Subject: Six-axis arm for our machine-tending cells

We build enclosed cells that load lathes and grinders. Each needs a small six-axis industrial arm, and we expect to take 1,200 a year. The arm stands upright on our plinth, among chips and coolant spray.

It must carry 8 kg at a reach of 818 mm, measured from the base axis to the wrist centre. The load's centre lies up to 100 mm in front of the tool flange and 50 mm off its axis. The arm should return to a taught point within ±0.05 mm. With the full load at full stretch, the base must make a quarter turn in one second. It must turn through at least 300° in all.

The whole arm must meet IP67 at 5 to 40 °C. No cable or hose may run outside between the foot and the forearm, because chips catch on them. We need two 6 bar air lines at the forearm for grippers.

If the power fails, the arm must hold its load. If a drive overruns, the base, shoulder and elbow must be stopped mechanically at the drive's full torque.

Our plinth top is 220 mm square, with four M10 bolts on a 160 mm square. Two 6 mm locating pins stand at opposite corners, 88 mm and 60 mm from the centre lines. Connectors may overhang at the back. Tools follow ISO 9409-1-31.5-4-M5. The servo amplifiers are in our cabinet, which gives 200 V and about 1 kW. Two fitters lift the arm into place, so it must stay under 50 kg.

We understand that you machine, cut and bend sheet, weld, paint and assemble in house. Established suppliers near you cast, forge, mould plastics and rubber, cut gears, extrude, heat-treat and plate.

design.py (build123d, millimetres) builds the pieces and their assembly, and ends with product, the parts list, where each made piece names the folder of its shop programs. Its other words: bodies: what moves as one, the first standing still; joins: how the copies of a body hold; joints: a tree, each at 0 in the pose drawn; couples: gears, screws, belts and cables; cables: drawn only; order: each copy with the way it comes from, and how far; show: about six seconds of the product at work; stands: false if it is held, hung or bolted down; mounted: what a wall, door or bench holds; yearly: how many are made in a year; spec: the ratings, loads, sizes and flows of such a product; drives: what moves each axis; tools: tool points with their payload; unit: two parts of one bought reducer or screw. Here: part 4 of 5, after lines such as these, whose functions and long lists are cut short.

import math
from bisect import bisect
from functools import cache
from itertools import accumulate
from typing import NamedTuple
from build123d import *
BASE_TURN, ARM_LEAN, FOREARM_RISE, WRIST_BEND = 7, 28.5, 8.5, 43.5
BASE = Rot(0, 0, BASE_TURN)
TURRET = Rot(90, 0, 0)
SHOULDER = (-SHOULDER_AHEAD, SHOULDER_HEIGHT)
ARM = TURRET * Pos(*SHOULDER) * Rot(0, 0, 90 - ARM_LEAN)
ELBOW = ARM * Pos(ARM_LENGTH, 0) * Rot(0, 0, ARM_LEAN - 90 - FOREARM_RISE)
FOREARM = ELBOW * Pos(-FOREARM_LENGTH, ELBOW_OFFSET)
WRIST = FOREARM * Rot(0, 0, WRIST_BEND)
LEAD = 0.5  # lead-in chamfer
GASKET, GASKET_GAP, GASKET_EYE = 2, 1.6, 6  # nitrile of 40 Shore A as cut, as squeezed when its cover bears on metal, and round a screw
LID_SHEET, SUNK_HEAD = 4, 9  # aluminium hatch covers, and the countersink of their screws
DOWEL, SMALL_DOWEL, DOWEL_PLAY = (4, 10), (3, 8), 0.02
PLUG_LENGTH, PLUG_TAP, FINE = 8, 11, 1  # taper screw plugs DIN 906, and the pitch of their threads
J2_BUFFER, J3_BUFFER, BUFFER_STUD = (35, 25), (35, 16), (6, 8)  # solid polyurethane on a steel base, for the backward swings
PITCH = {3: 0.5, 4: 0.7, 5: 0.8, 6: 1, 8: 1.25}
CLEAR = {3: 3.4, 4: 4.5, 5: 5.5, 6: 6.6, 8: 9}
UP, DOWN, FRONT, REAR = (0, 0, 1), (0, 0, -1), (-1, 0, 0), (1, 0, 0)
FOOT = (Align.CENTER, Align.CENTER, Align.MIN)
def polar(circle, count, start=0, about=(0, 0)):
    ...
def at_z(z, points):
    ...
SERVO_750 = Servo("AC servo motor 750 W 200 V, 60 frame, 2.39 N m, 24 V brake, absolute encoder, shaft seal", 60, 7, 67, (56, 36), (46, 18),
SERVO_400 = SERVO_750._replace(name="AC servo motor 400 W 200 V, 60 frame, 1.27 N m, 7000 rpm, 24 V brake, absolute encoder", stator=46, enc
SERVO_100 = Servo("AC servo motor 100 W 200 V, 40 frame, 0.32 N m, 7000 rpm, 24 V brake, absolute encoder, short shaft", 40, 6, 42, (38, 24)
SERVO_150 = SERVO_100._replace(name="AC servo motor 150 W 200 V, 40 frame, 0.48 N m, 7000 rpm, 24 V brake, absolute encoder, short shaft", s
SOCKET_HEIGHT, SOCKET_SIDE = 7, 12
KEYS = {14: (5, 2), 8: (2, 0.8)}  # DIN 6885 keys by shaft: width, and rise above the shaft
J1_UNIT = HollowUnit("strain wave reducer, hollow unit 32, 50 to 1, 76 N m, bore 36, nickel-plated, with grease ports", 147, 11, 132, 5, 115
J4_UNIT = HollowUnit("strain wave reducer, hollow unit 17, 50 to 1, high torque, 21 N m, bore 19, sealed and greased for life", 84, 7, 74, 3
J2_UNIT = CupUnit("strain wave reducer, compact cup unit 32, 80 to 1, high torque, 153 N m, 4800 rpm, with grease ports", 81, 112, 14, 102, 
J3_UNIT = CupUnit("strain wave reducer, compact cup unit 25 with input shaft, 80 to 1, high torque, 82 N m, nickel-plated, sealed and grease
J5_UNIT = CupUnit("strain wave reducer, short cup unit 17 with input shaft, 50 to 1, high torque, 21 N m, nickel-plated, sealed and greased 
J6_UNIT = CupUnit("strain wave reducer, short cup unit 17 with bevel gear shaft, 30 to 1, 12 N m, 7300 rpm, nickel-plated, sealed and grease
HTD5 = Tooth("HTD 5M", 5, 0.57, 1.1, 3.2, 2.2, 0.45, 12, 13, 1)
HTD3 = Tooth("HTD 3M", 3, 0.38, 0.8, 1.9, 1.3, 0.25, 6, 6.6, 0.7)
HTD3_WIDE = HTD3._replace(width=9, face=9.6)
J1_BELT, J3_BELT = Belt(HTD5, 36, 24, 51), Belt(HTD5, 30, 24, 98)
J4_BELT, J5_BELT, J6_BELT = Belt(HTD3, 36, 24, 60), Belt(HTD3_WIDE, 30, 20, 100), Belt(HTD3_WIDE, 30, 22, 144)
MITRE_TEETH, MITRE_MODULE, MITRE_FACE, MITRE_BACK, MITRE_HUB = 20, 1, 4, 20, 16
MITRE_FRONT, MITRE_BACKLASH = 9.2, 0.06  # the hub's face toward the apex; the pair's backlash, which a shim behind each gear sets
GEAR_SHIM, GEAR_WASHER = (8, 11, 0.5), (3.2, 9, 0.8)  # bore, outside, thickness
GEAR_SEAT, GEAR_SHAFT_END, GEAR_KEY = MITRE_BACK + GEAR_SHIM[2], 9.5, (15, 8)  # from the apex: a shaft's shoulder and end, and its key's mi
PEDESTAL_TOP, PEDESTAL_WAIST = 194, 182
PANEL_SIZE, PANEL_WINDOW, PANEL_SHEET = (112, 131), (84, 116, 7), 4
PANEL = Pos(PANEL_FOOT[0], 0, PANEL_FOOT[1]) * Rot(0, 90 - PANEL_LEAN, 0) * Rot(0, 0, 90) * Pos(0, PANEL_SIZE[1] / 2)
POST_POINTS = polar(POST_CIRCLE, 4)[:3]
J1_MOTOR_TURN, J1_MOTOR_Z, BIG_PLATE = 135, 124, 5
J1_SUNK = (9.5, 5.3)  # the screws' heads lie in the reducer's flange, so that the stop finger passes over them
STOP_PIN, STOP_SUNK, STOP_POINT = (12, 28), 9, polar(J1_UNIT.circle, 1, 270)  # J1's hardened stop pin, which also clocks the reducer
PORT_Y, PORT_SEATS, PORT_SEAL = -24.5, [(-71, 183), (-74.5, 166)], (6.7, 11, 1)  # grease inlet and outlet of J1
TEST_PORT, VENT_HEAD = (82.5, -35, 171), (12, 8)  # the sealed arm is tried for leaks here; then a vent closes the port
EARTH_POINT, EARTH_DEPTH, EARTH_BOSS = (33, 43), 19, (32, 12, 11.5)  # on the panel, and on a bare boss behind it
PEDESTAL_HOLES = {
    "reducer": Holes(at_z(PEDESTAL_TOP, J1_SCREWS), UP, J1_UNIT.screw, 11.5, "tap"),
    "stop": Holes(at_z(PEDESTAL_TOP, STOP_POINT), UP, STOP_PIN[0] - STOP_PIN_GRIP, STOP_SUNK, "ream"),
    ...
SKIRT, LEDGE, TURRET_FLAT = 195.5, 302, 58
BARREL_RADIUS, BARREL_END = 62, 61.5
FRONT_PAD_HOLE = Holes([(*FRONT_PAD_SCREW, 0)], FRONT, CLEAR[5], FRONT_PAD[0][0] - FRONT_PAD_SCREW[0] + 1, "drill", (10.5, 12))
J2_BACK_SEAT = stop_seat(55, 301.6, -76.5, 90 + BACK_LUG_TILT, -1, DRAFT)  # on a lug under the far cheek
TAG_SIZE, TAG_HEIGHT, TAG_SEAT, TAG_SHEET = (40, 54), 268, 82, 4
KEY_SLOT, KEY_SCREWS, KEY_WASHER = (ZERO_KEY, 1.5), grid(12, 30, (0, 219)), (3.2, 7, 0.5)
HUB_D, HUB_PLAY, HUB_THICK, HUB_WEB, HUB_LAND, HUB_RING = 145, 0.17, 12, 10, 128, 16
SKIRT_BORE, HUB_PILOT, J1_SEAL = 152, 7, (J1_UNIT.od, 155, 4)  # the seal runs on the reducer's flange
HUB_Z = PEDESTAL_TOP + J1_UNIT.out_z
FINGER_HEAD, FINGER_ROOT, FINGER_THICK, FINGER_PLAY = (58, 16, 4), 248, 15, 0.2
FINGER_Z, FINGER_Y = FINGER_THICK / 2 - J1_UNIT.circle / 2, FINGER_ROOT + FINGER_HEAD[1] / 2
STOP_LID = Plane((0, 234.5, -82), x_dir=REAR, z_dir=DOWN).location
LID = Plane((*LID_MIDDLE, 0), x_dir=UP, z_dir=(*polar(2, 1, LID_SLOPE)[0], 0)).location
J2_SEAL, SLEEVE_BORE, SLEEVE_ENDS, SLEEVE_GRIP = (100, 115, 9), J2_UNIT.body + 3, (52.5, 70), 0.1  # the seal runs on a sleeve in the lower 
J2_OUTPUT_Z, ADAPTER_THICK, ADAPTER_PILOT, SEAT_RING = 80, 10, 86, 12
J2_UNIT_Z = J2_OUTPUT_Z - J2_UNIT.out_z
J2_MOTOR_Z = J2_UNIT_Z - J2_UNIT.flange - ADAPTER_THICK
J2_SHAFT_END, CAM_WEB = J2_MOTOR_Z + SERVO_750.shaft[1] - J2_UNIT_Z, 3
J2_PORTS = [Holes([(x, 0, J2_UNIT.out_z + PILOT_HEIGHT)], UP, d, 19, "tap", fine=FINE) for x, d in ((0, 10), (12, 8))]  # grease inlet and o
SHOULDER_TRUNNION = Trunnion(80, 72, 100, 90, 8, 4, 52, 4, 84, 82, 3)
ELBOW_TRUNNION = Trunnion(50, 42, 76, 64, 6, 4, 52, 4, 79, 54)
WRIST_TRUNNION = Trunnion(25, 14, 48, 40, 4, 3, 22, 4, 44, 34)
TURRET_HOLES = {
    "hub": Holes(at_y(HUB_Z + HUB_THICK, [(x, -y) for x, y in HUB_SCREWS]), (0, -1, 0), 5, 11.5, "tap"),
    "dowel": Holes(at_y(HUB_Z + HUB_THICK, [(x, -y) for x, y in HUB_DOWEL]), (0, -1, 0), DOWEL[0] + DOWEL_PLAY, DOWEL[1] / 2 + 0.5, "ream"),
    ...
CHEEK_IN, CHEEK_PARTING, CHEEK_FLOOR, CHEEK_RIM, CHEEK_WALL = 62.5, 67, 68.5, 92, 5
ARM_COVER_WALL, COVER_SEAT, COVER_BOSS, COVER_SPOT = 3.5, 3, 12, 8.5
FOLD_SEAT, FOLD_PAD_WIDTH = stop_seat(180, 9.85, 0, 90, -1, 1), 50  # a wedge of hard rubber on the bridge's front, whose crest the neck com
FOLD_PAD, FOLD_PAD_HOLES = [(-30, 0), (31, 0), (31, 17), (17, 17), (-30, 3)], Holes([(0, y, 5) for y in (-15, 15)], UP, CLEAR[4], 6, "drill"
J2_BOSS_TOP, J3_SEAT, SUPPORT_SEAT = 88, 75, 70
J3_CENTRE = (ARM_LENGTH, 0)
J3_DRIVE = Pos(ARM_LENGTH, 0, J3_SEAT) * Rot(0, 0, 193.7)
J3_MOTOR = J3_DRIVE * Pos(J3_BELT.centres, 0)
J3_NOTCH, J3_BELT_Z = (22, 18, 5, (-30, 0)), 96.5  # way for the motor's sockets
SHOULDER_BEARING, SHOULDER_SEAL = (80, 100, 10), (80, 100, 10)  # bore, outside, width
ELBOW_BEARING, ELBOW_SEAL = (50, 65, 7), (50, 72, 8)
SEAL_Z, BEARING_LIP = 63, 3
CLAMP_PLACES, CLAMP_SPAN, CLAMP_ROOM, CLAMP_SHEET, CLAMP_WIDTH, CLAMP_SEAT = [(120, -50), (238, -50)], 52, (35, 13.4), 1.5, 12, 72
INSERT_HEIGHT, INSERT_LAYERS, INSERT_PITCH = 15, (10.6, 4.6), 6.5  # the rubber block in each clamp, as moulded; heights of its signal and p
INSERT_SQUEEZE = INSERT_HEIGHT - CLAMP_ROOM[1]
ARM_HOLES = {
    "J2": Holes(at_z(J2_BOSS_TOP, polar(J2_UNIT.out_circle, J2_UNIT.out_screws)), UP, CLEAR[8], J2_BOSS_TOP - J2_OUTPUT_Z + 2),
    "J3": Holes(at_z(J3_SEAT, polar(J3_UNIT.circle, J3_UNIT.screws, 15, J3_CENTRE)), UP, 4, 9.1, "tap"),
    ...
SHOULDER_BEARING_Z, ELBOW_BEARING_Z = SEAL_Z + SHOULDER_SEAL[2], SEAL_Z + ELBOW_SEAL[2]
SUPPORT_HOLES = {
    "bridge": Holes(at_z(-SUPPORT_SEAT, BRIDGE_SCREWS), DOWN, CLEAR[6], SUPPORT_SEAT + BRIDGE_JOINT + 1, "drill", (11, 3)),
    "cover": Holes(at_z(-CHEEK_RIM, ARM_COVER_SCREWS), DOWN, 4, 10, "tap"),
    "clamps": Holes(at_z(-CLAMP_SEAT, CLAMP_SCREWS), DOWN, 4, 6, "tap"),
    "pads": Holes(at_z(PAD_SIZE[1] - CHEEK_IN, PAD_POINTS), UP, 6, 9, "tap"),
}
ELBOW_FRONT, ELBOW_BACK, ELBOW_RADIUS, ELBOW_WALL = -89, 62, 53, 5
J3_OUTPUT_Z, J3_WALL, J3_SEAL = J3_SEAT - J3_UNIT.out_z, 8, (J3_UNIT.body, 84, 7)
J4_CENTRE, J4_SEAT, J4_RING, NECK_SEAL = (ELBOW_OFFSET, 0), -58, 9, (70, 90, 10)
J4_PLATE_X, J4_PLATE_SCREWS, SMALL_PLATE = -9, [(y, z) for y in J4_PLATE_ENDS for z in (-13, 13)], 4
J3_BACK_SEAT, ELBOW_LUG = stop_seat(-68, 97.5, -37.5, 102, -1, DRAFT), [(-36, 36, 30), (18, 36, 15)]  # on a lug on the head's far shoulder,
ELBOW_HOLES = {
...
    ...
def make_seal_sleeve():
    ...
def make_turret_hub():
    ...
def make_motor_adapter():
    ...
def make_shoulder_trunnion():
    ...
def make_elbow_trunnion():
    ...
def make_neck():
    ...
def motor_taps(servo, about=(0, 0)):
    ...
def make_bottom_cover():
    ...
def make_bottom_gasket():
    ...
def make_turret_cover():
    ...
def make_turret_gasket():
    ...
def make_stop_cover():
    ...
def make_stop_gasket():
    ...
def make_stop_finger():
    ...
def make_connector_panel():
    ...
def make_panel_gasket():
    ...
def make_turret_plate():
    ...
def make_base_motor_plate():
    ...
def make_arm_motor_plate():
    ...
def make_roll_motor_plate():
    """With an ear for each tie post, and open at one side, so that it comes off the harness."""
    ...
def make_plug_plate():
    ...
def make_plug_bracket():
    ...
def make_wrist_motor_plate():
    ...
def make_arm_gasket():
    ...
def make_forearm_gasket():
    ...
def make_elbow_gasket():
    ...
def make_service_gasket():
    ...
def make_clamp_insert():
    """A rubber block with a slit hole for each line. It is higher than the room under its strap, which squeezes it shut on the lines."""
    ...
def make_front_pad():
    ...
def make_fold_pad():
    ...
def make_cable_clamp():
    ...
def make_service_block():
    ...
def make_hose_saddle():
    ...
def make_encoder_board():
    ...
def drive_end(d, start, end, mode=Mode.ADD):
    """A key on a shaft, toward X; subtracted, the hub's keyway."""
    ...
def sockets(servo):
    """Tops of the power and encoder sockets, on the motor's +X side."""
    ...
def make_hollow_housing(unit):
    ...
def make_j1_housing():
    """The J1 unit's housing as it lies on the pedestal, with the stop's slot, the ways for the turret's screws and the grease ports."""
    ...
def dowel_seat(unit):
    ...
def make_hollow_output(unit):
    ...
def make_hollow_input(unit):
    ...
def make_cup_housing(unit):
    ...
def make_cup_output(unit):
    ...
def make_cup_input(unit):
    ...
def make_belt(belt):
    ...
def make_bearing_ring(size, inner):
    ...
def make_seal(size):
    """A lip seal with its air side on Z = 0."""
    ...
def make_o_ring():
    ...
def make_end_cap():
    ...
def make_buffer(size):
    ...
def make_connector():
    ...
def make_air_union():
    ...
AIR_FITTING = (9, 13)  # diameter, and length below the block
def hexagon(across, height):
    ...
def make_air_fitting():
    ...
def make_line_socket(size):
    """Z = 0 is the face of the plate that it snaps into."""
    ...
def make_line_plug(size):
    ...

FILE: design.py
def make_cell():
    with BuildPart() as cell:
        Cylinder(CELL_SIZE[0] / 2, CELL_SIZE[1])
        fillet(cell.edges().filter_by(GeomType.CIRCLE), 0.8)
    return cell.part


CLIP_BAND = 1


def make_cell_clip():
    """A P-clip: its hole is at the origin, the cell lies along X."""
    r, reach = CELL_SIZE[0] / 2, CELL_Y - CLIP_POINT[1]
    with BuildPart() as clip:
        with BuildSketch(Plane.YZ):
            with Locations((reach, r + CLIP_BAND)):
                Circle(r + CLIP_BAND)
            with Locations((reach, 0)):
                Rectangle(reach + 4.5, 2 * CLIP_BAND, align=(Align.MAX, Align.MIN))
            with Locations((reach, r + CLIP_BAND)):
                Circle(r, mode=Mode.SUBTRACT)
        extrude(amount=5, both=True)
        Hole(CLEAR[4] / 2)
    return clip.part


def make_earth_lug():
    with BuildPart() as lug:
        with BuildSketch():
            Circle(4)
            with Locations((0, -6)):
                Rectangle(4, 8)
            Circle(2.15, mode=Mode.SUBTRACT)
        extrude(amount=1)
        add(rod((0, -6, 2), (0, -1, 0), 3.6, 5))
    return lug.part


def make_standoff():
    with BuildPart() as standoff:
        hexagon(5.5, STANDOFF)
        Hole(BOARD_STUD[0] / 2)
    return standoff.part


def make_stud(size):
    """A self-clinching stud; Z = 0 is the panel's outer face."""
    d, length = size
    with BuildPart() as stud:
        Cylinder(d / 2, length, align=FOOT)
        chamfer(stud.edges().sort_by(Axis.Z)[-1], 0.6 * PITCH[d])
    return stud.part


def make_nut(size, d):
    with BuildPart() as nut:
        hexagon(*size)
        Hole(d / 2)
    return nut.part


def make_washer(size):
    """A washer, shim, spacer or sleeve."""
    bore_d, outside, height = size
    with BuildPart() as washer:
        Cylinder(outside / 2, height, align=FOOT)
        Hole(bore_d / 2)
    return washer.part


def make_pulley_spacer():
    with BuildPart() as spacer:
        add(make_washer(PULLEY_SPACER))
        drive_end(PULLEY_SPACER[0], 0, PULLEY_SPACER[2], Mode.SUBTRACT)
    return spacer.part


PLUG_SOCKET = {8: 4, 10: 5}


def make_plug(d):
    """A taper screw plug, which seals in its thread; Z = 0 is its outer face."""
    with BuildPart() as plug:
        add(spun([(0, -PLUG_LENGTH), (d - 1, -PLUG_LENGTH), (d, LEAD - PLUG_LENGTH), (d, 0), (0, 0)]))
        with BuildSketch():
            RegularPolygon(PLUG_SOCKET[d] / 2, 6, major_radius=False)
        extrude(amount=-PLUG_LENGTH / 2, mode=Mode.SUBTRACT)
    return plug.part


def make_vent_plug():
    (d, height), thread = VENT_HEAD, PEDESTAL_HOLES["test"].d
    with BuildPart() as vent:
        add(spun([(0, -PLUG_LENGTH), (thread - 1, -PLUG_LENGTH), (thread, LEAD - PLUG_LENGTH), (thread, 0), (d, 0), (d, height - 1), (d - 2, height), (0, height)]))
        hexagon(d + 1, height / 2)
    return vent.part


def make_key():
    with BuildPart() as key:
        with BuildSketch(Plane((0, 0, 0), x_dir=UP, z_dir=REAR)):
            SlotOverall(GEAR_KEY[1], KEYS[8][0])
        extrude(amount=KEYS[8][0])
    return key.part


def make_cable_tie(d):
    """Drawn closed round a post at the origin and a bundle on -X."""
    (width, thick), off = TIE_BAND, (TIE_POST_D + d) / 2
    held = [(-off, 0, d / 2), (0, 0, TIE_POST_D / 2)]
    with BuildPart() as strap:
        with BuildSketch():
            add(outline(held, -thick))
            add(outline(held), mode=Mode.SUBTRACT)
        extrude(amount=width / 2, both=True)
        with Locations(Pos(-off - d / 2 - thick / 2, 0) * Rot(0, 0, 90)):
            Box(*TIE_HEAD, align=(Align.CENTER, Align.MIN, Align.CENTER))
    return strap.part


def make_dowel(size):
    d, length = size
    with BuildPart() as dowel:
        Cylinder(d / 2, length, align=FOOT)
        chamfer(dowel.edges().filter_by(GeomType.CIRCLE), 0.1 * d)
    return dowel.part


CAP_HEAD = {3: 5.5, 4: 7, 5: 8.5, 6: 10, 8: 13, 10: 16}
HEX_KEY = {3: 2.5, 4: 3, 5: 4, 6: 5, 8: 6, 10: 8}


@cache
def make_screw(name):
    """ISO 4762 cap screws ("Screw"), ISO 7380 button heads, ISO 10642 countersunk screws and ISO 4026 set screws."""
    kind, size = name.rsplit(" M", 1)
    d, length = map(int, size.split("x"))
    head = {"Screw": [(d, 0), (CAP_HEAD[d], 0), (CAP_HEAD[d], 0.9 * d), (CAP_HEAD[d] - 0.2 * d, d), (0, d)],
            "Button screw": [(d, 0), (1.9 * d, 0), (1.9 * d, 0.08 * d), (1.72 * d, 0.22 * d), (0.8 * d, 0.55 * d), (0, 0.55 * d)],
            "Countersunk screw": [(d, -0.62 * d), (2.24 * d, 0), (0, 0)],
            "Set screw": [(d, 0), (0, 0)]}[kind]
    key, deep = {"Screw": (HEX_KEY[d], 0.55 * d), "Button screw": (0.63 * d, 0.35 * d), "Countersunk screw": (0.63 * d, 0.4 * d), "Set screw": (0.5 * d, 0.5 * d)}[kind]
    with BuildPart() as screw:
        add(spun([(0, -length), (0.77 * d, -length), (d, 0.12 * d - length), *head]))
        with BuildSketch(Plane.XY.offset(head[-1][1])):
            RegularPolygon(key / 2, 6, major_radius=False)
        extrude(amount=-deep, mode=Mode.SUBTRACT)
    return screw.part


# ================================================================ where the pieces sit
FLIP = Rot(180, 0, 0)
LINKS = ["pedestal", "turret", "lower arm", "elbow", "forearm", "wrist", "flange"]


def lift(z):
    return Pos(0, 0, z)


def spin(angle):
    return Rot(0, 0, angle)


def in_mesh(belt):
    """Turns a motor's pulley so that its grooves meet the belt's teeth."""
    return spin(180 / belt.driver * (belt.teeth % 2))


PANEL_AT, BOTTOM_AT, LID_AT = BASE * PANEL, BASE * UNDER_FOOT, TURRET * LID
PANEL_OUT, PANEL_BACK = PANEL_AT * lift(PANEL_SHEET), PANEL_AT * Rot(0, 180, 0)
BOARD_AT = PANEL_BACK * Pos(0, BOARD_Y, STANDOFF)
LUG_AT, BOSS_LUG_AT, CLIP_AT = PANEL_BACK * Pos(-EARTH_POINT[0], EARTH_POINT[1]), BASE * PANEL * Pos(*EARTH_POINT, -EARTH_DEPTH), PANEL_BACK * Pos(*CLIP_POINT)
CELL_AT = PANEL_BACK * Pos(0, CELL_Y, CELL_SIZE[0] / 2 + CLIP_BAND) * Rot(0, 90, 0)

J1_AT, HUB_AT, J1_DRIVE = lift(PEDESTAL_TOP), lift(HUB_Z), BASE * spin(J1_MOTOR_TURN)
J1_PULLEY_AT = J1_DRIVE * J1_AT * lift(J1_UNIT.in_z) * FLIP
J1_BELT_AT = J1_PULLEY_AT * lift(J1_PULLEY.outside[-1][1] - HTD5.face / 2) * FLIP
J2_AXIS = TURRET * Pos(*SHOULDER)
J3_AT, J3_FAR = lift(J3_SEAT) * FLIP, ARM * Pos(*J3_CENTRE) * FLIP
J3_BELT_AT = ARM * J3_DRIVE * lift(J3_BELT_Z - J3_SEAT)
J4_AT = ELBOW * Plane((J4_SEAT, *J4_CENTRE), x_dir=(0, -1, 0), z_dir=FRONT).location
NECK_AT, J4_PLATE_AT = J4_AT * lift(J4_UNIT.out_z), J4_AT * lift(J4_SEAT - J4_PLATE_X - SMALL_PLATE)
J4_PULLEY_AT = J4_AT * lift(J4_UNIT.in_z) * FLIP
J4_BELT_AT = J4_PULLEY_AT * lift((J4_PULLEY.outside[1][1] + J4_PULLEY.outside[-1][1]) / 2) * FLIP
J5_AT, FAR = lift(J5_SEAT) * FLIP, FOREARM * FLIP
J5_BELT_AT, J6_BELT_AT = FOREARM * lift(WRIST_BELT_Z), FAR * lift(WRIST_BELT_Z)
J6_AXIS = WRIST * Plane((0, 0, 0), x_dir=(0, 1, 0), z_dir=FRONT).location
J6_AT, MITRE_MESH = J6_AXIS * lift(NOSE_START), spin(180 / MITRE_TEETH - WRIST_BEND)
SERVICE_COVER_AT = FOREARM * lift(FOREARM_COVER_Z)
SERVICE_AT, SADDLE_AT = SERVICE_COVER_AT * Pos(SERVICE_X, 0, SERVICE_SEAT), SERVICE_COVER_AT * Pos(SADDLE_X, 0, SADDLE_SEAT)
ARM_COVER_Z = CHEEK_RIM + GASKET_GAP
BEHIND_J4, PLUG_PLATE_AT = (ELBOW * Plane.YZ.offset(x).location for x in (J4_PLATE_X + SMALL_PLATE, PLUG_PLATE_X))
BASE_PLUGS_AT = {axis: PANEL_BACK * Plane((BRACKET_FIN + PLUG_SHEET, *at), x_dir=UP, z_dir=REAR).location for axis, at in BASE_PLUGS.items()}
ELBOW_PLUGS_AT = {line: PLUG_PLATE_AT * Pos(*at, PLUG_SHEET) for line, at in ELBOW_PLUGS.items()}
POWER_PLUGS_AT, SIGNAL_PLUGS_AT = [*BASE_PLUGS_AT.values(), ELBOW_PLUGS_AT[5, 1], ELBOW_PLUGS_AT[6, 1]], [ELBOW_PLUGS_AT[5, 0], ELBOW_PLUGS_AT[6, 0]]
UNIONS_AT = [*(PANEL_OUT * Pos(*at) for at in UNION_POINTS), ELBOW_PLUGS_AT["air", 0], ELBOW_PLUGS_AT["air", 1]]


class Tie(NamedTuple):
    """The harness is tied to a post on each side of J1 and J4, so that no plug takes their twist."""
    post: Location  # its foot; the bundle lies on -X
    d: float  # of the bundle
    height: float

    @property
    def bundle(self):
        return self.post * Pos(-(TIE_POST_D + self.d) / 2, 0, self.height)


UNDER_J1 = Tie(BASE * Pos(BASE_POST, 0, J1_MOTOR_Z) * FLIP, BASE_BUNDLE, 35)
ABOVE_J1 = Tie(HUB_AT * spin(HUB_POST_TURN) * Pos(HUB_POST, 0, HUB_WEB), BASE_BUNDLE, 87)
AFTER_J3 = Tie(BEHIND_J4 * Pos(*ELBOW_POSTS[0]) * spin(180), ELBOW_BUNDLE, 30)
BEFORE_J4 = Tie(BEHIND_J4 * Pos(*ELBOW_POSTS[1]) * spin(45), WRIST_BUNDLE, 35)
AFTER_J4 = Tie(NECK_AT * Pos(NECK_POST, 0, NECK_END), WRIST_BUNDLE, 35)
TIE_POSTS_AT = [*(tie.post for tie in (UNDER_J1, AFTER_J3, BEFORE_J4, AFTER_J4)), *(BEHIND_J4 * Pos(*at) for at in PLUG_PLATE_SCREWS)]
CLAMPS_AT = [ARM * Pos(*at, -CLAMP_SEAT) * FLIP for at in CLAMP_PLACES]

J2_BUFFER_AT, J3_BUFFER_AT, FOLD_PAD_AT = TURRET * J2_BACK_SEAT, ELBOW * J3_BACK_SEAT, ARM * FOLD_SEAT
GEARS_AT = [FAR, J6_AXIS * MITRE_MESH]
KEYS_AT = [place * Pos(KEYWAY_FLOOR, 0, z) for place, z in (*((FAR, z) for z in CROSS_SHAFT_KEYS), (GEARS_AT[1], GEAR_KEY[0]))]
STOP_LID_AT = TURRET * STOP_LID
UNITS = {1: J1_UNIT, 2: J2_UNIT, 3: J3_UNIT, 4: J4_UNIT, 5: J5_UNIT, 6: J6_UNIT}
OUTPUT_AT = {1: J1_AT, 2: ARM * lift(J2_UNIT_Z), 3: ELBOW * spin(22.5) * J3_AT, 4: J4_AT * spin(15), 5: WRIST * spin(22.5) * J5_AT, 6: J6_AT}
DOWELS_AT = {axis: OUTPUT_AT[axis] * Pos(*dowel_seat(unit).points[0]) * lift(-dowel_seat(unit).depth) for axis, unit in UNITS.items()}

SERVOS = {1: SERVO_400, 2: SERVO_750, 3: SERVO_400, 4: SERVO_100, 5: SERVO_100, 6: SERVO_150}
BELTS = {1: (J1_BELT, J1_BELT_AT), 3: (J3_BELT, J3_BELT_AT), 4: (J4_BELT, J4_BELT_AT), 5: (J5_BELT, J5_BELT_AT), 6: (J6_BELT, J6_BELT_AT)}
MOTOR_FACES = {1: J1_DRIVE * Pos(J1_BELT.centres, 0, J1_MOTOR_Z), 2: J2_AXIS * lift(J2_MOTOR_Z), 3: ARM * J3_MOTOR, 4: J4_PLATE_AT * Pos(J4_BELT.centres, 0),
               5: FOREARM * Pos(J5_BELT.centres, 0, FOREARM_RIM), 6: FAR * Pos(J6_BELT.centres, 0, FOREARM_RIM)}
SOCKET_TURN = {1: -90, 2: 0, 3: 180, 4: 0, 5: 0, 6: 0}
MOTOR_AT = {axis: face * spin(SOCKET_TURN[axis]) for axis, face in MOTOR_FACES.items()}
PULLEYS = {  # tooth, count, bore, flanges
    "Pulley 5M 24": (HTD5, J1_BELT.driver, 14, 2), "Pulley 5M 30": (HTD5, J3_BELT.driven, 14, 0), "Pulley 3M 24": (HTD3, J4_BELT.driver, 8, 2),
    "Pulley 3M 20": (HTD3_WIDE, J5_BELT.driver, 8, 2), "Pulley 3M 22": (HTD3_WIDE, J6_BELT.driver, 8, 2), "Pulley 3M 30": (HTD3_WIDE, J5_BELT.driven, 8, 1),
}
DRIVER_AT = {axis: at * Pos(belt.centres, 0) * in_mesh(belt) for axis, (belt, at) in BELTS.items()}
ROTOR_AT = {axis: face * in_mesh(BELTS[axis][0]) if axis in BELTS else face for axis, face in MOTOR_FACES.items()}


def seats(place, points, out=UP):
    return [place * Plane(at, z_dir=out).location for at in points]


def seats_of(place, holes, under_head=0):
    """Screws for a pattern of holes; under_head is what they clamp in front of it."""
    return [seat * lift(under_head) for seat in seats(place, holes.points, holes.out)]


def motor_screws(axis):
    return seats(MOTOR_AT[axis], at_z(-SERVOS[axis].flange, motor_taps(SERVOS[axis])), DOWN)


def set_screw(place, bore_d):
    """On the key of a shaft of 14, opposite that of a smaller one."""
    if bore_d > 10:
        return "Set screw M4x6", seats(place, [(bore_d / 2 + KEYS[bore_d][1] + 6, 0, 0)], REAR)
    return "Set screw M3x3", seats(place, [(-bore_d / 2 - 3, 0, 0)], FRONT)


J2_PLUGS_AT = [seats_of(OUTPUT_AT[2], port)[0] for port in J2_PORTS]
VENT_AT, PLUGS_AT = seats_of(BASE, PEDESTAL_HOLES["test"])[0], [J2_PLUGS_AT[1], *seats_of(WRIST, WRIST_HOLES["ports"], 0.3)]

# Screws are class 12.9 (button and countersunk heads 10.9) with a zinc-flake coat, and all go in with thread lock.
# In aluminium they get the torque of class 8.8, and those that carry a link reach two diameters deep, or nearly.
SCREWS = {
    "J1 reducer": ("Screw M5x16", seats_of(BASE, PEDESTAL_HOLES["reducer"], J1_UNIT.flange - J1_SUNK[1])),
    "J1 pulley": ("Screw M4x20", seats_of(J1_PULLEY_AT, J1_PULLEY_HOLES)),
    "J1 motor": ("Screw M5x12", motor_screws(1)),
    "J1 plate": ("Screw M5x12", seats(J1_DRIVE, at_z(J1_MOTOR_Z, J1_PLATE_SCREWS), DOWN)),
    "hub": ("Screw M5x16", seats_of(HUB_AT, HUB_HOLES["reducer"])),
    "J1 tube": ("Screw M3x8", seats_of(HUB_AT, HUB_HOLES["tube"], TUBE_FLANGE)),
    "turret": ("Screw M5x16", seats_of(HUB_AT, HUB_HOLES["turret"])),
    "turret cover": ("Countersunk screw M4x12", seats_of(TURRET, TURRET_HOLES["cover"], LID_SHEET)),
    "finger": ("Screw M5x25", seats_of(TURRET, TURRET_HOLES["finger"], FINGER_THICK)),
    "stop cover": ("Countersunk screw M4x10", seats_of(TURRET, TURRET_HOLES["stop cover"], LID_SHEET)),
    "turret plate": ("Screw M5x10", seats_of(TURRET, TURRET_HOLES["plate"], TAG_SHEET)),
    "front pad": ("Button screw M5x10", seats_of(TURRET, FRONT_PAD_HOLE)),
    "fold pad": ("Button screw M4x12", seats_of(FOLD_PAD_AT, FOLD_PAD_HOLES)),
    "key": ("Button screw M3x4", seats_of(TURRET, TURRET_HOLES["key"], KEY_WASHER[2])),
    "drain": ("Screw M4x5", seats_of(TURRET, TURRET_HOLES["drain"], WASHER[2])),
    "ports": ("Screw M6x8", seats_of(BASE, PEDESTAL_HOLES["ports"], PORT_SEAL[2])),
    "bottom": ("Countersunk screw M4x10", seats_of(BASE, PEDESTAL_HOLES["bottom"], LID_SHEET)),
    "panel": ("Button screw M4x10", seats_of(BASE, PEDESTAL_HOLES["panel"], PANEL_SHEET)),
    "connector": ("Screw M4x10", seats(PANEL_OUT, at_z(CONNECTOR_FLANGE + WASHER[2], CONNECTOR_SCREWS))),
    "board": ("Button screw M3x5", seats(BOARD_AT, at_z(BOARD_THICK, BOARD_SCREWS))),
    "earth": ("Button screw M4x6", [BOSS_LUG_AT * lift(1)]),
    "J2 motor": ("Screw M5x16", motor_screws(2)),
    "J2 shaft": ("Screw M5x12", [J2_AXIS * lift(J2_UNIT_Z + J2_SHAFT_END + CAM_WEB)]),
    "J2 reducer": ("Screw M5x35", seats_of(TURRET, TURRET_HOLES["reducer"], ADAPTER_THICK + J2_UNIT.flange)),
    "J2 trunnion": ("Screw M4x12", seats_of(TURRET, TURRET_HOLES["trunnion"], SHOULDER_TRUNNION.thick)),
    "J2 output": ("Screw M8x20", seats_of(ARM, ARM_HOLES["J2"])),
    "J3 reducer": ("Screw M4x16", seats_of(ARM, ARM_HOLES["J3"], J3_UNIT.flange)),
    "J3 motor": ("Screw M5x12", motor_screws(3)),
    "J3 plate": ("Screw M4x12", seats_of(ARM, ARM_HOLES["motor"], BIG_PLATE)),
    "J3 output": ("Screw M6x16", seats_of(ELBOW, ELBOW_HOLES["J3"])),
    "J3 trunnion": ("Screw M4x12", seats_of(ELBOW, ELBOW_HOLES["trunnion"], ELBOW_TRUNNION.thick)),
    "bridge": ("Screw M6x30", seats_of(ARM, SUPPORT_HOLES["bridge"])),
    "clamps": ("Button screw M4x6", seats_of(ARM, SUPPORT_HOLES["clamps"], CLAMP_SHEET)),
    "belt cover": ("Screw M4x12", seats_of(ARM, ARM_HOLES["cover"], GASKET_GAP + COVER_SEAT)),
    "cable cover": ("Screw M4x12", seats_of(ARM, SUPPORT_HOLES["cover"], GASKET_GAP + COVER_SEAT)),
    "J4 reducer": ("Screw M3x16", seats_of(ELBOW, ELBOW_HOLES["J4"], J4_UNIT.flange)),
    "J4 pulley": ("Screw M3x12", seats_of(J4_PULLEY_AT, J4_PULLEY_HOLES)),
    "J4 motor": ("Screw M4x10", motor_screws(4)),
    "J4 plate": ("Screw M4x12", seats_of(ELBOW, ELBOW_HOLES["motor"], SMALL_PLATE)[:2]),
    "elbow cover": ("Screw M4x12", seats_of(ELBOW, CAP_HOLES)),
    "J4 output": ("Screw M3x16", seats_of(NECK_AT, NECK_HOLES["reducer"])),
    "J4 tube": ("Screw M3x8", seats_of(NECK_AT, NECK_HOLES["tube"], TUBE_FLANGE)),
    "neck": ("Screw M5x50", seats_of(NECK_AT, NECK_HOLES["forearm"])),
    "J5 reducer": ("Button screw M3x10", seats_of(FOREARM, FOREARM_HOLES["near wrist"], J5_UNIT.flange)),  # low heads, which the belts' runs pass between
    "bearing cap": ("Button screw M3x10", seats_of(FAR, BEARING_CAP_HOLES)),
    "J5 output": ("Screw M3x10", seats_of(WRIST, WRIST_HOLES["J5"])),
    "J5 trunnion": ("Screw M3x10", seats_of(WRIST, WRIST_HOLES["trunnion"], WRIST_TRUNNION.thick)),
    "J5 motor": ("Screw M4x10", motor_screws(5)),
    "J6 motor": ("Screw M4x10", motor_screws(6)),
    "J5 plate": ("Screw M3x10", seats_of(FOREARM, FOREARM_HOLES["near motor"], SMALL_PLATE)),
    "J6 plate": ("Screw M3x10", seats_of(FOREARM, FOREARM_HOLES["far motor"], SMALL_PLATE)),
    "service cover": ("Screw M4x16", seats_of(SERVICE_COVER_AT, FOREARM_COVER_HOLES)),
    "forearm cover": ("Screw M4x16", seats_of(FAR * lift(FOREARM_COVER_Z), FOREARM_COVER_HOLES)),
    "service block": ("Screw M4x10", seats_of(SERVICE_AT, SERVICE_HOLES["screws"])),
    "outlets": ("Screw M5x6", seats_of(SERVICE_AT, SERVICE_HOLES["outlets"])),  # plugs, until the user's fittings go in
    "saddle": ("Screw M4x10", seats_of(SADDLE_AT, SADDLE_HOLES)),
    "nose": ("Screw M3x30", seats_of(J6_AXIS, NOSE_HOLES)),
    "tool flange": ("Screw M3x8", seats_of(J6_AXIS, TOOL_FLANGE_HOLES["reducer"])),
    **{f"J{axis} driver": set_screw(at, SERVOS[axis].shaft[0]) for axis, at in DRIVER_AT.items()},
    "J3 driven": set_screw(J3_BELT_AT, J3_UNIT.shaft[0]),
    "J5 driven": set_screw(J5_BELT_AT, J5_UNIT.shaft[0]),
    "J6 driven": set_screw(J6_BELT_AT, SHAFT_BEARING[0]),
    **{f"tie post {k + 1}": ("Screw M4x50", [place * lift(TIE_POST_LENGTH)]) for k, place in enumerate(TIE_POSTS_AT[:4])},
    "long post": ("Screw M4x16", seats_of(HUB_AT, HUB_HOLES["post"])),
    "plug plate": ("Screw M4x55", seats(PLUG_PLATE_AT, at_z(PLUG_SHEET, PLUG_PLATE_SCREWS))),
    **{name: ("Button screw M3x8", [place * lift(MITRE_FRONT - GEAR_WASHER[2]) * FLIP]) for name, place in zip(("cross gear", "J6 gear"), GEARS_AT)},
}


def places_of(size):
    return [place for name, places in SCREWS.values() if name == size for place in places]


def screws(*groups):
    """The names of the copies in groups of screws."""
    names, count = {}, {}
    for group, (size, places) in SCREWS.items():
        first = count.get(size, 0)
        count[size] = first + len(places)
        names[group] = [f"{size}-{k + 1}" for k in range(first, count[size])]
    return [name for group in groups for name in names[group]]


# ================================================================ harness
# A line is named by its axis, or "air", and by 1 for power and brake or 0 for the encoder. All are robot cable that bears 360 degrees of twist a metre.
POWER_D, SIGNAL_D, BEND = {60: 5.5, 40: 4.5}, 4, 3.4  # BEND: radius in diameters
COLUMNS = {3: 2, 4: 1, 5: 0, 6: -1, "air": -2}  # five columns in two layers, power and signal
PLUG_HEIGHT, SERVICE_LOOP = 8, (58, -54)
BASE_LINES = [(5, 1), (2, 1), (3, 1), (4, 0), (5, 0), (6, 0), ("air", 1), ("air", 0), (3, 0), (6, 1), (2, 0), (4, 1)]  # three in the bundle's middle, nine round them
BASE_LANES = dict(zip(BASE_LINES, polar(6.2, 3) + polar(15.6, 9, 20)))
ELBOW_LINES = [(5, 1), ("air", 1), ("air", 0), (6, 1), (6, 0), (5, 0), (4, 0), (4, 1)]  # one in the middle, seven round it
ELBOW_LANES = dict(zip(ELBOW_LINES, [(0, 0), *polar(10.4, 7, 25)]))
WRIST_LINES = [(6, 1), ("air", 1), ("air", 0), (5, 1), (6, 0), (5, 0)]
WRIST_LANES = dict(zip(WRIST_LINES, polar(9, 6, 15)))
J1_COIL = [(17, 30, 265), (40, 70, 281), (55, 104, 283), (55, 178, 282), (62, 304, 280), (57, 326, 280), (34, 386, 291)]  # radius, angle and height of a loose turn in the turret
J4_COIL = [(18, 153, 46), (23, 178, 57), (25, 219, 66), (25, 285, 68), (25, 371, 69), (25, 456, 74), (25, 549, 81), (24, 617, 83), (23, 679, 86)]  # and of those in the neck
J3_COIL = [(9, 214, 82), (22, 169, 96), (32, 135, 99), (37, 107, 96), (37, 16, 90), (36, -41, 95), (40, -99, 94), (37, -149, 94), (46, -192, 92), (66, -209, 86)]  # and of the one under the cable cover
J3_COIL_START, J3_COIL_WAY = 60, (-0.81, 0.55, -0.19)  # where it starts in the trunnion, and its way on to the clamp
J4_LOOP_X = 69  # where the wrist's lines turn round behind J4
ELBOW_TURNS = {(5, 1): 83, (6, 1): 68, (5, 0): 78, (6, 0): 83, ("air", 0): 88, ("air", 1): 88}  # how far back each line turns up to its plug
WRIST_TURNS = {(5, 1): 7, (6, 1): 1, (5, 0): 7, (6, 0): 10, ("air", 0): 7, ("air", 1): 4}  # and how far forward it crosses to the next tie


def line_d(key, power):
    return AIR_D if key == "air" else POWER_D[SERVOS[key].frame] if power else SIGNAL_D


class Station(NamedTuple):
    """A point on a smooth stretch of cable, and its way there."""
    at: tuple
    way: tuple


def placed(frame, spot):
    at, way = spot if isinstance(spot, Station) else (spot, None)
    point = (frame * Pos(*at)).position
    return point, way and (frame * Pos(*at) * Pos(*way)).position - point


def laid(d, finish, *runs):
    """A cable along runs. A run is a body, a frame, and in that frame stations and corners, which are rounded."""
    places = [(body, *placed(frame, spot)) for body, frame, *spots in runs for spot in spots]
    ways = [(b - a).normalized() for (_, a, _), (_, b, _) in zip(places, places[1:])]
    through = []
    for (body, at, way), come, go in zip(places, ways[:1] + ways, ways + ways[-1:]):
        reach = 0 if way else BEND * d * math.tan(math.radians(come.get_angle(go)) / 2)
        through += [(body, at - come * reach, come), (body, at + go * reach, go)] if reach > 1 else [(body, at, way or (come + go).normalized())]
    return {"d": d, "finish": finish, "through": [[body, list(at), list(way)] for body, at, way in through]}


def ring(r, angle, z):
    return r * math.cos(math.radians(angle)), r * math.sin(math.radians(angle)), z


def bundled(middle, lane, step=14):
    """The stations of one line in a bundle that follows a curve untwisted; lane is its offset at the start."""
    count, before, lane, places = round(middle.length / step), middle % 0, Vector(lane), []
    for k in range(count + 1):
        way = middle % (k / count)
        lane -= (before + way) * (lane.dot(way) / (1 + before.dot(way)))
        places.append(Station(middle @ (k / count) + lane, way))
        before = way
    return places


def coil(start, turns, end, way=UP):
    """The middle of a bundle that comes up a joint's axis and lies in loose turns round it, which open and close as the joint turns."""
    points = [(0, 0, start), *(ring(*at) for at in turns), tuple(end)]
    return Edge.make_spline(points, [UP, way], parameters=[0, *accumulate(map(math.dist, points, points[1:]))], scale=False)


def from_panel(x, y, depth, run):
    return "pedestal", PANEL_BACK, (x, y, depth), (x, y, depth + run)


INSERT_DEPTH, BOARD_TOP = 10 - PANEL_SHEET, STANDOFF + BOARD_THICK + PLUG_HEIGHT


def pigtail(axis):
    """From the connector's insert to the axis's socket on the bracket."""
    y, depth = BASE_PLUGS[axis]
    x = -20 if depth < 40 else -25.5
    return ("pedestal", PANEL_BACK, (x, min(y, 3), INSERT_DEPTH), (x, y, depth)), ("pedestal", BASE_PLUGS_AT[axis], (0, 0, PLUG_ENDS[0]))


def source(key, power):
    """Power leaves its plug, encoder lines the board and air a union, into a loop that lets the panel be drawn out with everything plugged in."""
    (x, y), beside = SERVICE_LOOP, -SERVICE_LOOP[1]
    if key == "air":
        run = 25 + 5 * power
        return [from_panel(*UNION_POINTS[power], 14 - PANEL_SHEET, run), ("pedestal", PANEL_BACK, (beside + 6, UNION_POINTS[power][1], 14 - PANEL_SHEET + run))]
    if power:
        return [("pedestal", BASE_PLUGS_AT[key], (0, 0, PLUG_ENDS[2]), (0, 0, beside - BRACKET_FIN - PLUG_SHEET))]
    order = SOCKET_ORDER.index(key)
    return [from_panel(BOARD_SOCKETS[order][0], BOARD_Y + BOARD_SOCKETS[order][1], BOARD_TOP, 31.5 - 3.5 * order), ("pedestal", BASE, (x, y, base_height(key, power)))]


def base_height(key, power):
    return 66.5 + 4 * power if key == "air" else 33 + 5 * key if power else 13.5 + 4 * key


def through_base(key, power):
    """Past the lower tie, up the J1 tube and round the turret to the upper tie. J1's twist spreads over all of this."""
    if key == 1:
        return [("pedestal", BASE, *((-10, y, 86 if power else base_height(key, power)) for y in (SERVICE_LOOP[1], 8)))]
    (u, v), height = BASE_LANES[key, power], base_height(key, power)
    x, _, tie = (BASE.inverse() * UNDER_J1.bundle).position
    rise = [(x + u - 3, SERVICE_LOOP[1], height), (x + u, v, height), *(Station(at, UP) for at in ((x + u, v, tie - 4), (x + u, v, tie + 4), (u, v, J1_MOTOR_Z + 2), (u, v, PEDESTAL_TOP)))]
    turn = bundled(coil(HUB_Z + HUB_WEB, J1_COIL, (ABOVE_J1.bundle * lift(-5)).position), (BASE * Pos(u, v)).position)
    return ("pedestal", BASE, *rise), ("turret", Location(), *turn, Station(turn[-1].at + (0, 0, 9), UP), turn[-1].at + (0, 0, 9.5 + BEND * line_d(key, power) * 0.8))


def through_shoulder(key, power):
    """Round the J2 motor inside the trunnion, then in a loose turn about its encoder to the first clamp."""
    column, gap = COLUMNS[key], 32
    angle, z = 305 + 18.5 * column + (4.6 if power else -4.6), -93 if power else -98
    x, y, _ = ring(gap, angle, 0)
    r, first = 40 + 4.5 * column, angle - 138 + ARM_LEAN - 8 * column
    turn = [ring(r / math.cos(math.radians(22.5)), first + (75 - first) * k / 3, z) for k in range(4)]
    return ("turret", J2_AXIS, (x, y, -33), (x, y, z)), ("lower arm", ARM, *turn, (64 + 3 * column, -12 + 5 * column, z), (88, *under_clamp(key, power)), (CLAMP_PLACES[0][0] + 20, *under_clamp(key, power)))


def under_clamp(key, power):
    return CLAMP_PLACES[0][1] + INSERT_PITCH * COLUMNS[key], INSERT_SQUEEZE / 2 - CLAMP_SEAT - INSERT_LAYERS[power]


def through_elbow(key, power):
    """From the second clamp in a loose turn round J3, through the trunnion and past the tie beside the J4 motor. J3's twist spreads over all of this, and is nil in the middle of its range."""
    tie = ELBOW.inverse() * AFTER_J3.bundle
    _, beside, level = (tie * Pos(*ELBOW_LANES[key, power])).position
    lane = (J3_FAR.inverse() * ELBOW * Pos(tie.position.Z - level, beside - tie.position.Y)).position
    loop = [Station(at, -way) for at, way in bundled(coil(J3_COIL_START, J3_COIL[:-1], ring(*J3_COIL[-1]), J3_COIL_WAY), lane)[::-1]]
    turn = (52 if power else 69) if key == 4 else ELBOW_TURNS[key, power]
    return (("lower arm", ARM, (CLAMP_PLACES[1][0] + 18, *under_clamp(key, power))), ("lower arm", J3_FAR, *loop),
            ("elbow", ELBOW, (tie.position.Z - level, beside, level), (turn, beside, level)))


def into_elbow_plug(key, power):
    return "elbow", ELBOW_PLUGS_AT[key, power], (0, 0, ELBOW_TURNS[key, power] - PLUG_PLATE_X - PLUG_SHEET), (0, 0, 15 if key == "air" else PLUG_ENDS[2])


def through_neck(key, power):
    """From its socket to a tie, round into the J4 tube, and in loose turns through the neck to the last tie. J4's twist spreads over all that lies between these ties."""
    x, y, z = (ELBOW.inverse() * BEFORE_J4.bundle).position
    (u, v), axis = WRIST_LANES[key, power], Vector(J4_LOOP_X, *J4_CENTRE)
    start = Vector(J4_LOOP_X, y, z)
    loop = bundled(Edge.make_tangent_arc(start, REAR, axis), (0, u, v))
    lane = (NECK_AT.inverse() * ELBOW * Pos(loop[-1].at)).position
    turns = bundled(coil(NECK_WEB, J4_COIL, (NECK_AT.inverse() * AFTER_J4.bundle * lift(-4)).position), (lane.X, lane.Y, 0), 12)
    return (("elbow", ELBOW_PLUGS_AT[key, power], (0, 0, PLUG_ENDS[0]), (0, 0, WRIST_TURNS[key, power] - PLUG_PLATE_X - PLUG_SHEET)),
            ("elbow", ELBOW, (WRIST_TURNS[key, power], y + u, z + v), *loop, Station(loop[-1].at - (J4_LOOP_X, 0, 0), FRONT)), ("forearm", NECK_AT, *turns, Station(turns[-1].at + (0, 0, 8), UP), turns[-1].at + (0, 0, 16)))


def into_motor(axis, power):
    """The last corners, in the motor's own frame."""
    servo, half = SERVOS[axis], SOCKET_SIDE / 2
    top, _, z = sockets(servo)[not power]
    x = top - 3.4
    corners = {
        1: [(x, -40, z), (x, -half, z)],
        2: [(x, -30, z), (x, -half, z)] if power else [(x + 2, 0, -49), (x, 0, -70), (x, 0, z + half)],
        3: [(x, 11 * power, under_clamp(3, power)[1] - J3_SEAT), *([(x, 11, z - 45), (x, 0, z - 22)] if power else []), (x, 0, z - half)],
        4: [(x, 2.5, z - 23), (x, 2.5, z - half)] if power else [(x, -half - 3, z), (x, -half, z)],
        5: [(top + 55, -27, z / 2 - 21), (x, -27, z), (x, -half, z)],
        6: [(x, 26, z), (x, half, z)] if power else [(x, 8, z + 26), (x, 0, z + half)],
    }[axis]
    return LINKS[min(axis, 5) - 1], MOTOR_AT[axis], *corners


def into_service_block(side):
    x, y, _ = SERVICE_HOLES["inlets"].points[side]
    x, z = x + SERVICE_X, 20 - 14 * side
    return "forearm", FOREARM, (190, -28, z), (x, -28, z), (x, y, 34), (x, y, FOREARM_COVER_Z + SERVICE_SEAT - AIR_FITTING[1])


def leads(key, power):
    """The lengths of one line between its plugs."""
    reach, end = (6, into_service_block(power)) if key == "air" else (key, into_motor(key, power))
    main = [*source(key, power), *through_base(key, power), *(through_shoulder(key, power) if reach > 2 else []), *(through_elbow(key, power) if reach > 3 else [])]
    lengths = [[*main, into_elbow_plug(key, power)], [*through_neck(key, power), end]] if reach > 4 else [[*main, end]]
    finish = "blue plastic" if key == "air" else "orange rubber" if power else "green rubber"
    return [laid(line_d(key, power), finish, *runs) for runs in ([pigtail(key), *lengths] if power and key in BASE_PLUGS else lengths)]


def cell_lead(finish, side):
    (x, y), z = BOARD_BATTERY, CELL_SIZE[0] / 2 + CLIP_BAND
    return laid(1.5, finish, ("pedestal", PANEL_BACK, (CELL_SIZE[1] / 2, CELL_Y, z + side), (36, CELL_Y, z + side), (36, -20, z + side), (36, -31 - side, 26 + side), (x, BOARD_Y + y - side, 26 + side), (x, BOARD_Y + y - side, BOARD_TOP)))

# Supply rails, all from the control cabinet through the rear connector:
#   200 V three-phase PWM, one servo amplifier an axis: J2 11 A peak on 0.75 mm2, J1 and J3 8 A on 0.75 mm2, J4 and J5 3 A and J6 4.5 A on 0.3 mm2.
#   24 V, 0.3 A a brake, one cabinet output each, on a pair inside that motor's power cable.
#   5 V, 0.6 A, by the trunk cable to the encoder board, which passes it with each RS-485 pair to the six encoder cables.
#   3.6 V, 0.2 mA, from the backup cell through the board's diode to the encoders' turn counters.
#   Protective earth: one wire to a stud on the panel, one to a boss in the pedestal, and a core in each power cable to its motor's case, which earths that link.
# The connector's 75 poles of 10 A: 21 for phases (J2's are doubled), 12 for brakes, 6 for the motors' earth cores, 12 for RS-485, 4 for 5 V and its return, 1 for the screen; 19 are free.
# The earth cores and the screen take the middle row, between power and signal.
# Screens: the trunk's drain wire and that of each encoder lead have a pin on the board's frame net, which its four plated holes, brass standoffs and studs bond to the earthed panel.
#   The screens pass the elbow's plugs on a pin of their own, and end on the encoders' cases.
# Each power lead parts at a keyed plug behind the panel, and the wrist's leads and air tubes part again under the elbow's cover; the plugs are coded by axis.
#   A new lead is drawn in before its contacts latch into its plug.
# Fuses and overload protection for every rail are in the cabinet; the cell has its own resistor and diode on the board.
# The stop button is on the cabinet: it takes the amplifiers' torque off and drops all six brakes.
CABLES = [
    *(lead for power in (1, 0) for key in (*SERVOS, "air") for lead in leads(key, power)),
    laid(5, "grey rubber", ("pedestal", PANEL_BACK, (-12, CONNECTOR_Y + 10.5, INSERT_DEPTH), (-12, CONNECTOR_Y + 10.5, 62), (BOARD_TRUNK[0], BOARD_Y + BOARD_TRUNK[1], 62), (BOARD_TRUNK[0], BOARD_Y + BOARD_TRUNK[1], BOARD_TOP))),
    laid(2.5, "green rubber", ("pedestal", PANEL_BACK, (-27.5, CONNECTOR_Y + 8, INSERT_DEPTH), (-27.5, CONNECTOR_Y + 8, 17), (-38, 12, 17), (-EARTH_POINT[0] - 1, 25, 2), (-EARTH_POINT[0], EARTH_POINT[1] - 11, 2))),
    laid(2.5, "green rubber", ("pedestal", PANEL_BACK, (-27.5, CONNECTOR_Y - 4.5, INSERT_DEPTH), (-29, CONNECTOR_Y - 4.5, 58)), ("pedestal", BOSS_LUG_AT, (2, -34, -36), (2, -34, 2), (0, -11, 2))),
    *(cell_lead(finish, side) for finish, side in (("red rubber", 1), ("black rubber", -1))),
]


if __name__ == "__main__":
    assembly = Compound(children=[
        BASE * make_pedestal(),  # Pedestal-1
        *[BASE * Pos(*at, J1_MOTOR_Z + BIG_PLATE) * make_motor_post() for at in POST_POINTS],  # Motor post
        BOTTOM_AT * lift(-GASKET_GAP) * make_bottom_gasket(),  # Bottom gasket-1
        BOTTOM_AT * make_bottom_cover(),  # Bottom cover-1
        PANEL_AT * lift(-GASKET_GAP) * make_panel_gasket(),  # Panel gasket-1
        PANEL_AT * make_connector_panel(),  # Connector panel-1
        PANEL_OUT * Pos(0, CONNECTOR_Y) * make_connector(),  # Connector-1
        *[place * make_air_union() for place in UNIONS_AT],  # Air union
        *[place * make_washer(WASHER) for place in seats(PANEL_OUT, at_z(CONNECTOR_FLANGE, CONNECTOR_SCREWS)) + seats_of(TURRET, TURRET_HOLES["drain"])],  # Sealing washer
        *[place * make_washer(KEY_WASHER) for place in seats_of(TURRET, TURRET_HOLES["key"])],  # Small sealing washer
        *[place * make_washer(PORT_SEAL) for place in seats_of(BASE, PEDESTAL_HOLES["ports"])],  # Port seal
        *[place * make_plug(8) for place in PLUGS_AT],  # Plug M8
        VENT_AT * make_vent_plug(),  # Vent plug-1
        J2_PLUGS_AT[0] * make_plug(10),  # Plug M10-1
        BASE * J1_AT * Pos(*STOP_POINT[0], -STOP_SUNK) * make_dowel(STOP_PIN),  # Stop pin-1
        *[place * make_dowel(DOWEL) for place in (DOWELS_AT[1], DOWELS_AT[2], DOWELS_AT[3], seats_of(NECK_AT, NECK_HOLES["forearm dowel"], -DOWEL[1] / 2)[0], seats_of(HUB_AT, HUB_HOLES["turret dowel"], -DOWEL[1] / 2)[0])],  # Dowel
        *[DOWELS_AT[axis] * make_dowel(SMALL_DOWEL) for axis in (4, 5, 6)],  # Small dowel
        *[BOARD_AT * Pos(*at, -STANDOFF - PANEL_SHEET) * make_stud(BOARD_STUD) for at in BOARD_SCREWS],  # Board stud
        *[BOARD_AT * Pos(*at, -STANDOFF) * make_standoff() for at in BOARD_SCREWS],  # Standoff
        *[place * lift(-PANEL_SHEET) * make_stud(STUD) for place in (CLIP_AT, LUG_AT, *seats(PANEL_BACK, at_z(0, BRACKET_STUDS)))],  # Stud
        *[place * make_nut(NUT, STUD[0]) for place in (CLIP_AT * lift(2 * CLIP_BAND), LUG_AT * lift(1), *seats(PANEL_BACK, at_z(PLUG_SHEET, BRACKET_STUDS)))],  # Nut
        PANEL_BACK * make_plug_bracket(),  # Plug bracket-1
        PLUG_PLATE_AT * make_plug_plate(),  # Plug plate-1
        *[place * make_line_socket(POWER_PLUG) for place in POWER_PLUGS_AT],  # Power socket
        *[place * make_line_plug(POWER_PLUG) for place in POWER_PLUGS_AT],  # Power plug
        *[place * make_line_socket(SIGNAL_PLUG) for place in SIGNAL_PLUGS_AT],  # Encoder socket
        *[place * make_line_plug(SIGNAL_PLUG) for place in SIGNAL_PLUGS_AT],  # Encoder plug
        *[place * lift(-PLUG_SHEET) * FLIP * make_nut(UNION_NUT, 10) for place in UNIONS_AT[2:]],  # Union nut
        BOARD_AT * make_encoder_board(),  # Encoder board-1
        CELL_AT * make_cell(),  # Backup cell-1
        CLIP_AT * make_cell_clip(),  # Cell clip-1
        *[place * make_earth_lug() for place in (LUG_AT, BOSS_LUG_AT)],  # Earth lug
        *[place * make_tie_post() for place in TIE_POSTS_AT],  # Tie post
        ABOVE_J1.post * make_long_tie_post(),  # Long tie post-1
        *[tie.post * lift(tie.height) * make_cable_tie(BASE_BUNDLE) for tie in (UNDER_J1, ABOVE_J1)],  # Base tie
        AFTER_J3.post * lift(AFTER_J3.height) * make_cable_tie(ELBOW_BUNDLE),  # Elbow tie-1
        *[tie.post * lift(tie.height) * make_cable_tie(WRIST_BUNDLE) for tie in (AFTER_J4, BEFORE_J4)],  # Neck tie
        J1_DRIVE * lift(J1_MOTOR_Z) * make_base_motor_plate(),  # Base motor plate-1
        BASE * J1_AT * make_j1_housing(),  # J1 reducer housing-1
        OUTPUT_AT[1] * make_hollow_output(J1_UNIT),  # J1 reducer output-1
        J1_DRIVE * J1_AT * make_hollow_input(J1_UNIT),  # J1 wave generator-1
        J1_PULLEY_AT * make_base_pulley(),  # Base pulley-1
        J1_BELT_AT * make_belt(J1_BELT),  # J1 belt-1
        HUB_AT * make_turret_hub(),  # Turret hub-1
        HUB_AT * lift(HUB_WEB) * make_base_tube(),  # Base tube-1
        TURRET * make_turret(),  # Turret-1
        lift(SKIRT + LEAD) * make_seal(J1_SEAL),  # J1 seal-1
        J2_AXIS * lift(BARREL_END - LEAD) * FLIP * make_seal(J2_SEAL),  # J2 seal-1
        LID_AT * lift(-GASKET_GAP) * make_turret_gasket(),  # Turret gasket-1
        LID_AT * make_turret_cover(),  # Turret cover-1
        TURRET * lift(FINGER_Z - FINGER_THICK) * make_stop_finger(),  # Stop finger-1
        STOP_LID_AT * lift(-GASKET_GAP) * make_stop_gasket(),  # Stop gasket-1
        STOP_LID_AT * make_stop_cover(),  # Stop cover-1
        TURRET * Pos(0, TAG_HEIGHT, TAG_SEAT) * make_turret_plate(),  # Turret plate-1
        MOTOR_FACES[2] * make_motor_adapter(),  # Motor adapter-1
        MOTOR_FACES[2] * lift(ADAPTER_THICK - ADAPTER_GROOVE[2] / 2) * make_o_ring(),  # O-ring-1
        J2_AXIS * lift(J2_UNIT_Z) * make_cup_housing(J2_UNIT),  # J2 reducer housing-1
        OUTPUT_AT[2] * make_cup_output(J2_UNIT),  # J2 flexspline-1
        J2_AXIS * lift(J2_UNIT_Z) * make_cup_input(J2_UNIT),  # J2 wave generator-1
        J2_AXIS * FLIP * make_shoulder_trunnion(),  # Shoulder trunnion-1
        ARM * FLIP * lift(SHOULDER_BEARING_Z) * make_bearing_ring(SHOULDER_BEARING, True),  # Shoulder bearing inner-1
        ARM * FLIP * lift(SHOULDER_BEARING_Z) * make_bearing_ring(SHOULDER_BEARING, False),  # Shoulder bearing outer-1
        ARM * FLIP * lift(SEAL_Z) * make_seal(SHOULDER_SEAL),  # Shoulder seal-1
        ARM * make_lower_arm(),  # Lower arm-1
        ARM * make_support_arm(),  # Support arm-1
        ARM * make_seal_sleeve(),  # Seal sleeve-1
        TURRET * make_front_pad(),  # Front pad-1
        J2_BUFFER_AT * make_buffer(J2_BUFFER),  # J2 buffer-1
        J3_BUFFER_AT * make_buffer(J3_BUFFER),  # J3 buffer-1
        FOLD_PAD_AT * make_fold_pad(),  # Fold pad-1
        *[place * make_cable_clamp() for place in CLAMPS_AT],  # Cable clamp
        *[place * Plane((CLAMP_WIDTH / 2, 0, -INSERT_SQUEEZE / 2), x_dir=(0, -1, 0), z_dir=FRONT).location * make_clamp_insert() for place in CLAMPS_AT],  # Clamp insert
        *[ARM * lift(z) * make_arm_gasket() for z in (CHEEK_RIM, -CHEEK_RIM - GASKET)],  # Arm gasket
        ARM * lift(ARM_COVER_Z) * make_belt_cover(),  # Belt cover-1
        ARM * lift(-ARM_COVER_Z) * make_cable_cover(),  # Cable cover-1
        MOTOR_FACES[3] * make_arm_motor_plate(),  # Arm motor plate-1
        J3_BELT_AT * make_belt(J3_BELT),  # J3 belt-1
        ARM * Pos(*J3_CENTRE) * spin(15) * J3_AT * make_cup_housing(J3_UNIT),  # J3 reducer housing-1
        OUTPUT_AT[3] * make_cup_output(J3_UNIT),  # J3 flexspline-1
        ARM * J3_DRIVE * FLIP * make_cup_input(J3_UNIT),  # J3 wave generator-1
        ELBOW * make_elbow_housing(),  # Elbow housing-1
        ELBOW * lift(BARREL_END - LEAD) * FLIP * make_seal(J3_SEAL),  # J3 seal-1
        ELBOW * FLIP * make_elbow_trunnion(),  # Elbow trunnion-1
        J3_FAR * lift(ELBOW_BEARING_Z) * make_bearing_ring(ELBOW_BEARING, True),  # Elbow bearing inner-1
        J3_FAR * lift(ELBOW_BEARING_Z) * make_bearing_ring(ELBOW_BEARING, False),  # Elbow bearing outer-1
        J3_FAR * lift(SEAL_Z) * make_seal(ELBOW_SEAL),  # Elbow seal-1
        ELBOW * Plane.YZ.offset(ELBOW_BACK).location * make_elbow_gasket(),  # Elbow gasket-1
        ELBOW * make_elbow_cover(),  # Elbow cover-1
        J4_AT * spin(15) * make_hollow_housing(J4_UNIT),  # J4 reducer housing-1
        OUTPUT_AT[4] * make_hollow_output(J4_UNIT),  # J4 reducer output-1
        J4_AT * make_hollow_input(J4_UNIT),  # J4 wave generator-1
        J4_PULLEY_AT * make_roll_pulley(),  # Roll pulley-1
        J4_BELT_AT * make_belt(J4_BELT),  # J4 belt-1
        J4_PLATE_AT * make_roll_motor_plate(),  # Roll motor plate-1
        J4_AT * lift(J4_SEAT - ELBOW_FRONT - LEAD) * FLIP * make_seal(NECK_SEAL),  # Neck seal-1
        NECK_AT * make_neck(),  # Neck-1
        NECK_AT * lift(NECK_WEB) * make_roll_tube(),  # Roll tube-1
        NECK_AT * lift(NECK_WEB - J4_TUBE_LENGTH) * FLIP * make_tube_mouth(),  # Tube mouth-1
        FOREARM * make_forearm(),  # Forearm-1
        FOREARM * Plane.YZ.offset(END_CAP_X).location * make_end_cap(),  # End cap-1
        *[side * lift(FOREARM_RIM) * make_forearm_gasket() for side in (FOREARM, FAR)],  # Forearm gasket
        SERVICE_COVER_AT * make_service_cover(),  # Service cover-1
        FAR * lift(FOREARM_COVER_Z) * make_forearm_cover(),  # Forearm cover-1
        SERVICE_AT * lift(-GASKET_GAP) * make_service_gasket(),  # Service gasket-1
        SERVICE_AT * make_service_block(),  # Service block-1
        *[SERVICE_AT * Pos(*at) * make_air_fitting() for at in SERVICE_HOLES["inlets"].points],  # Air fitting
        SADDLE_AT * make_hose_saddle(),  # Hose saddle-1
        *[MOTOR_FACES[axis] * make_wrist_motor_plate() for axis in (5, 6)],  # Wrist motor plate
        J5_BELT_AT * make_belt(J5_BELT),  # J5 belt-1
        J6_BELT_AT * make_belt(J6_BELT),  # J6 belt-1
        FOREARM * J5_AT * make_cup_housing(J5_UNIT),  # J5 reducer housing-1
        OUTPUT_AT[5] * make_cup_output(J5_UNIT),  # J5 flexspline-1
        FOREARM * J5_AT * make_cup_input(J5_UNIT),  # J5 wave generator-1
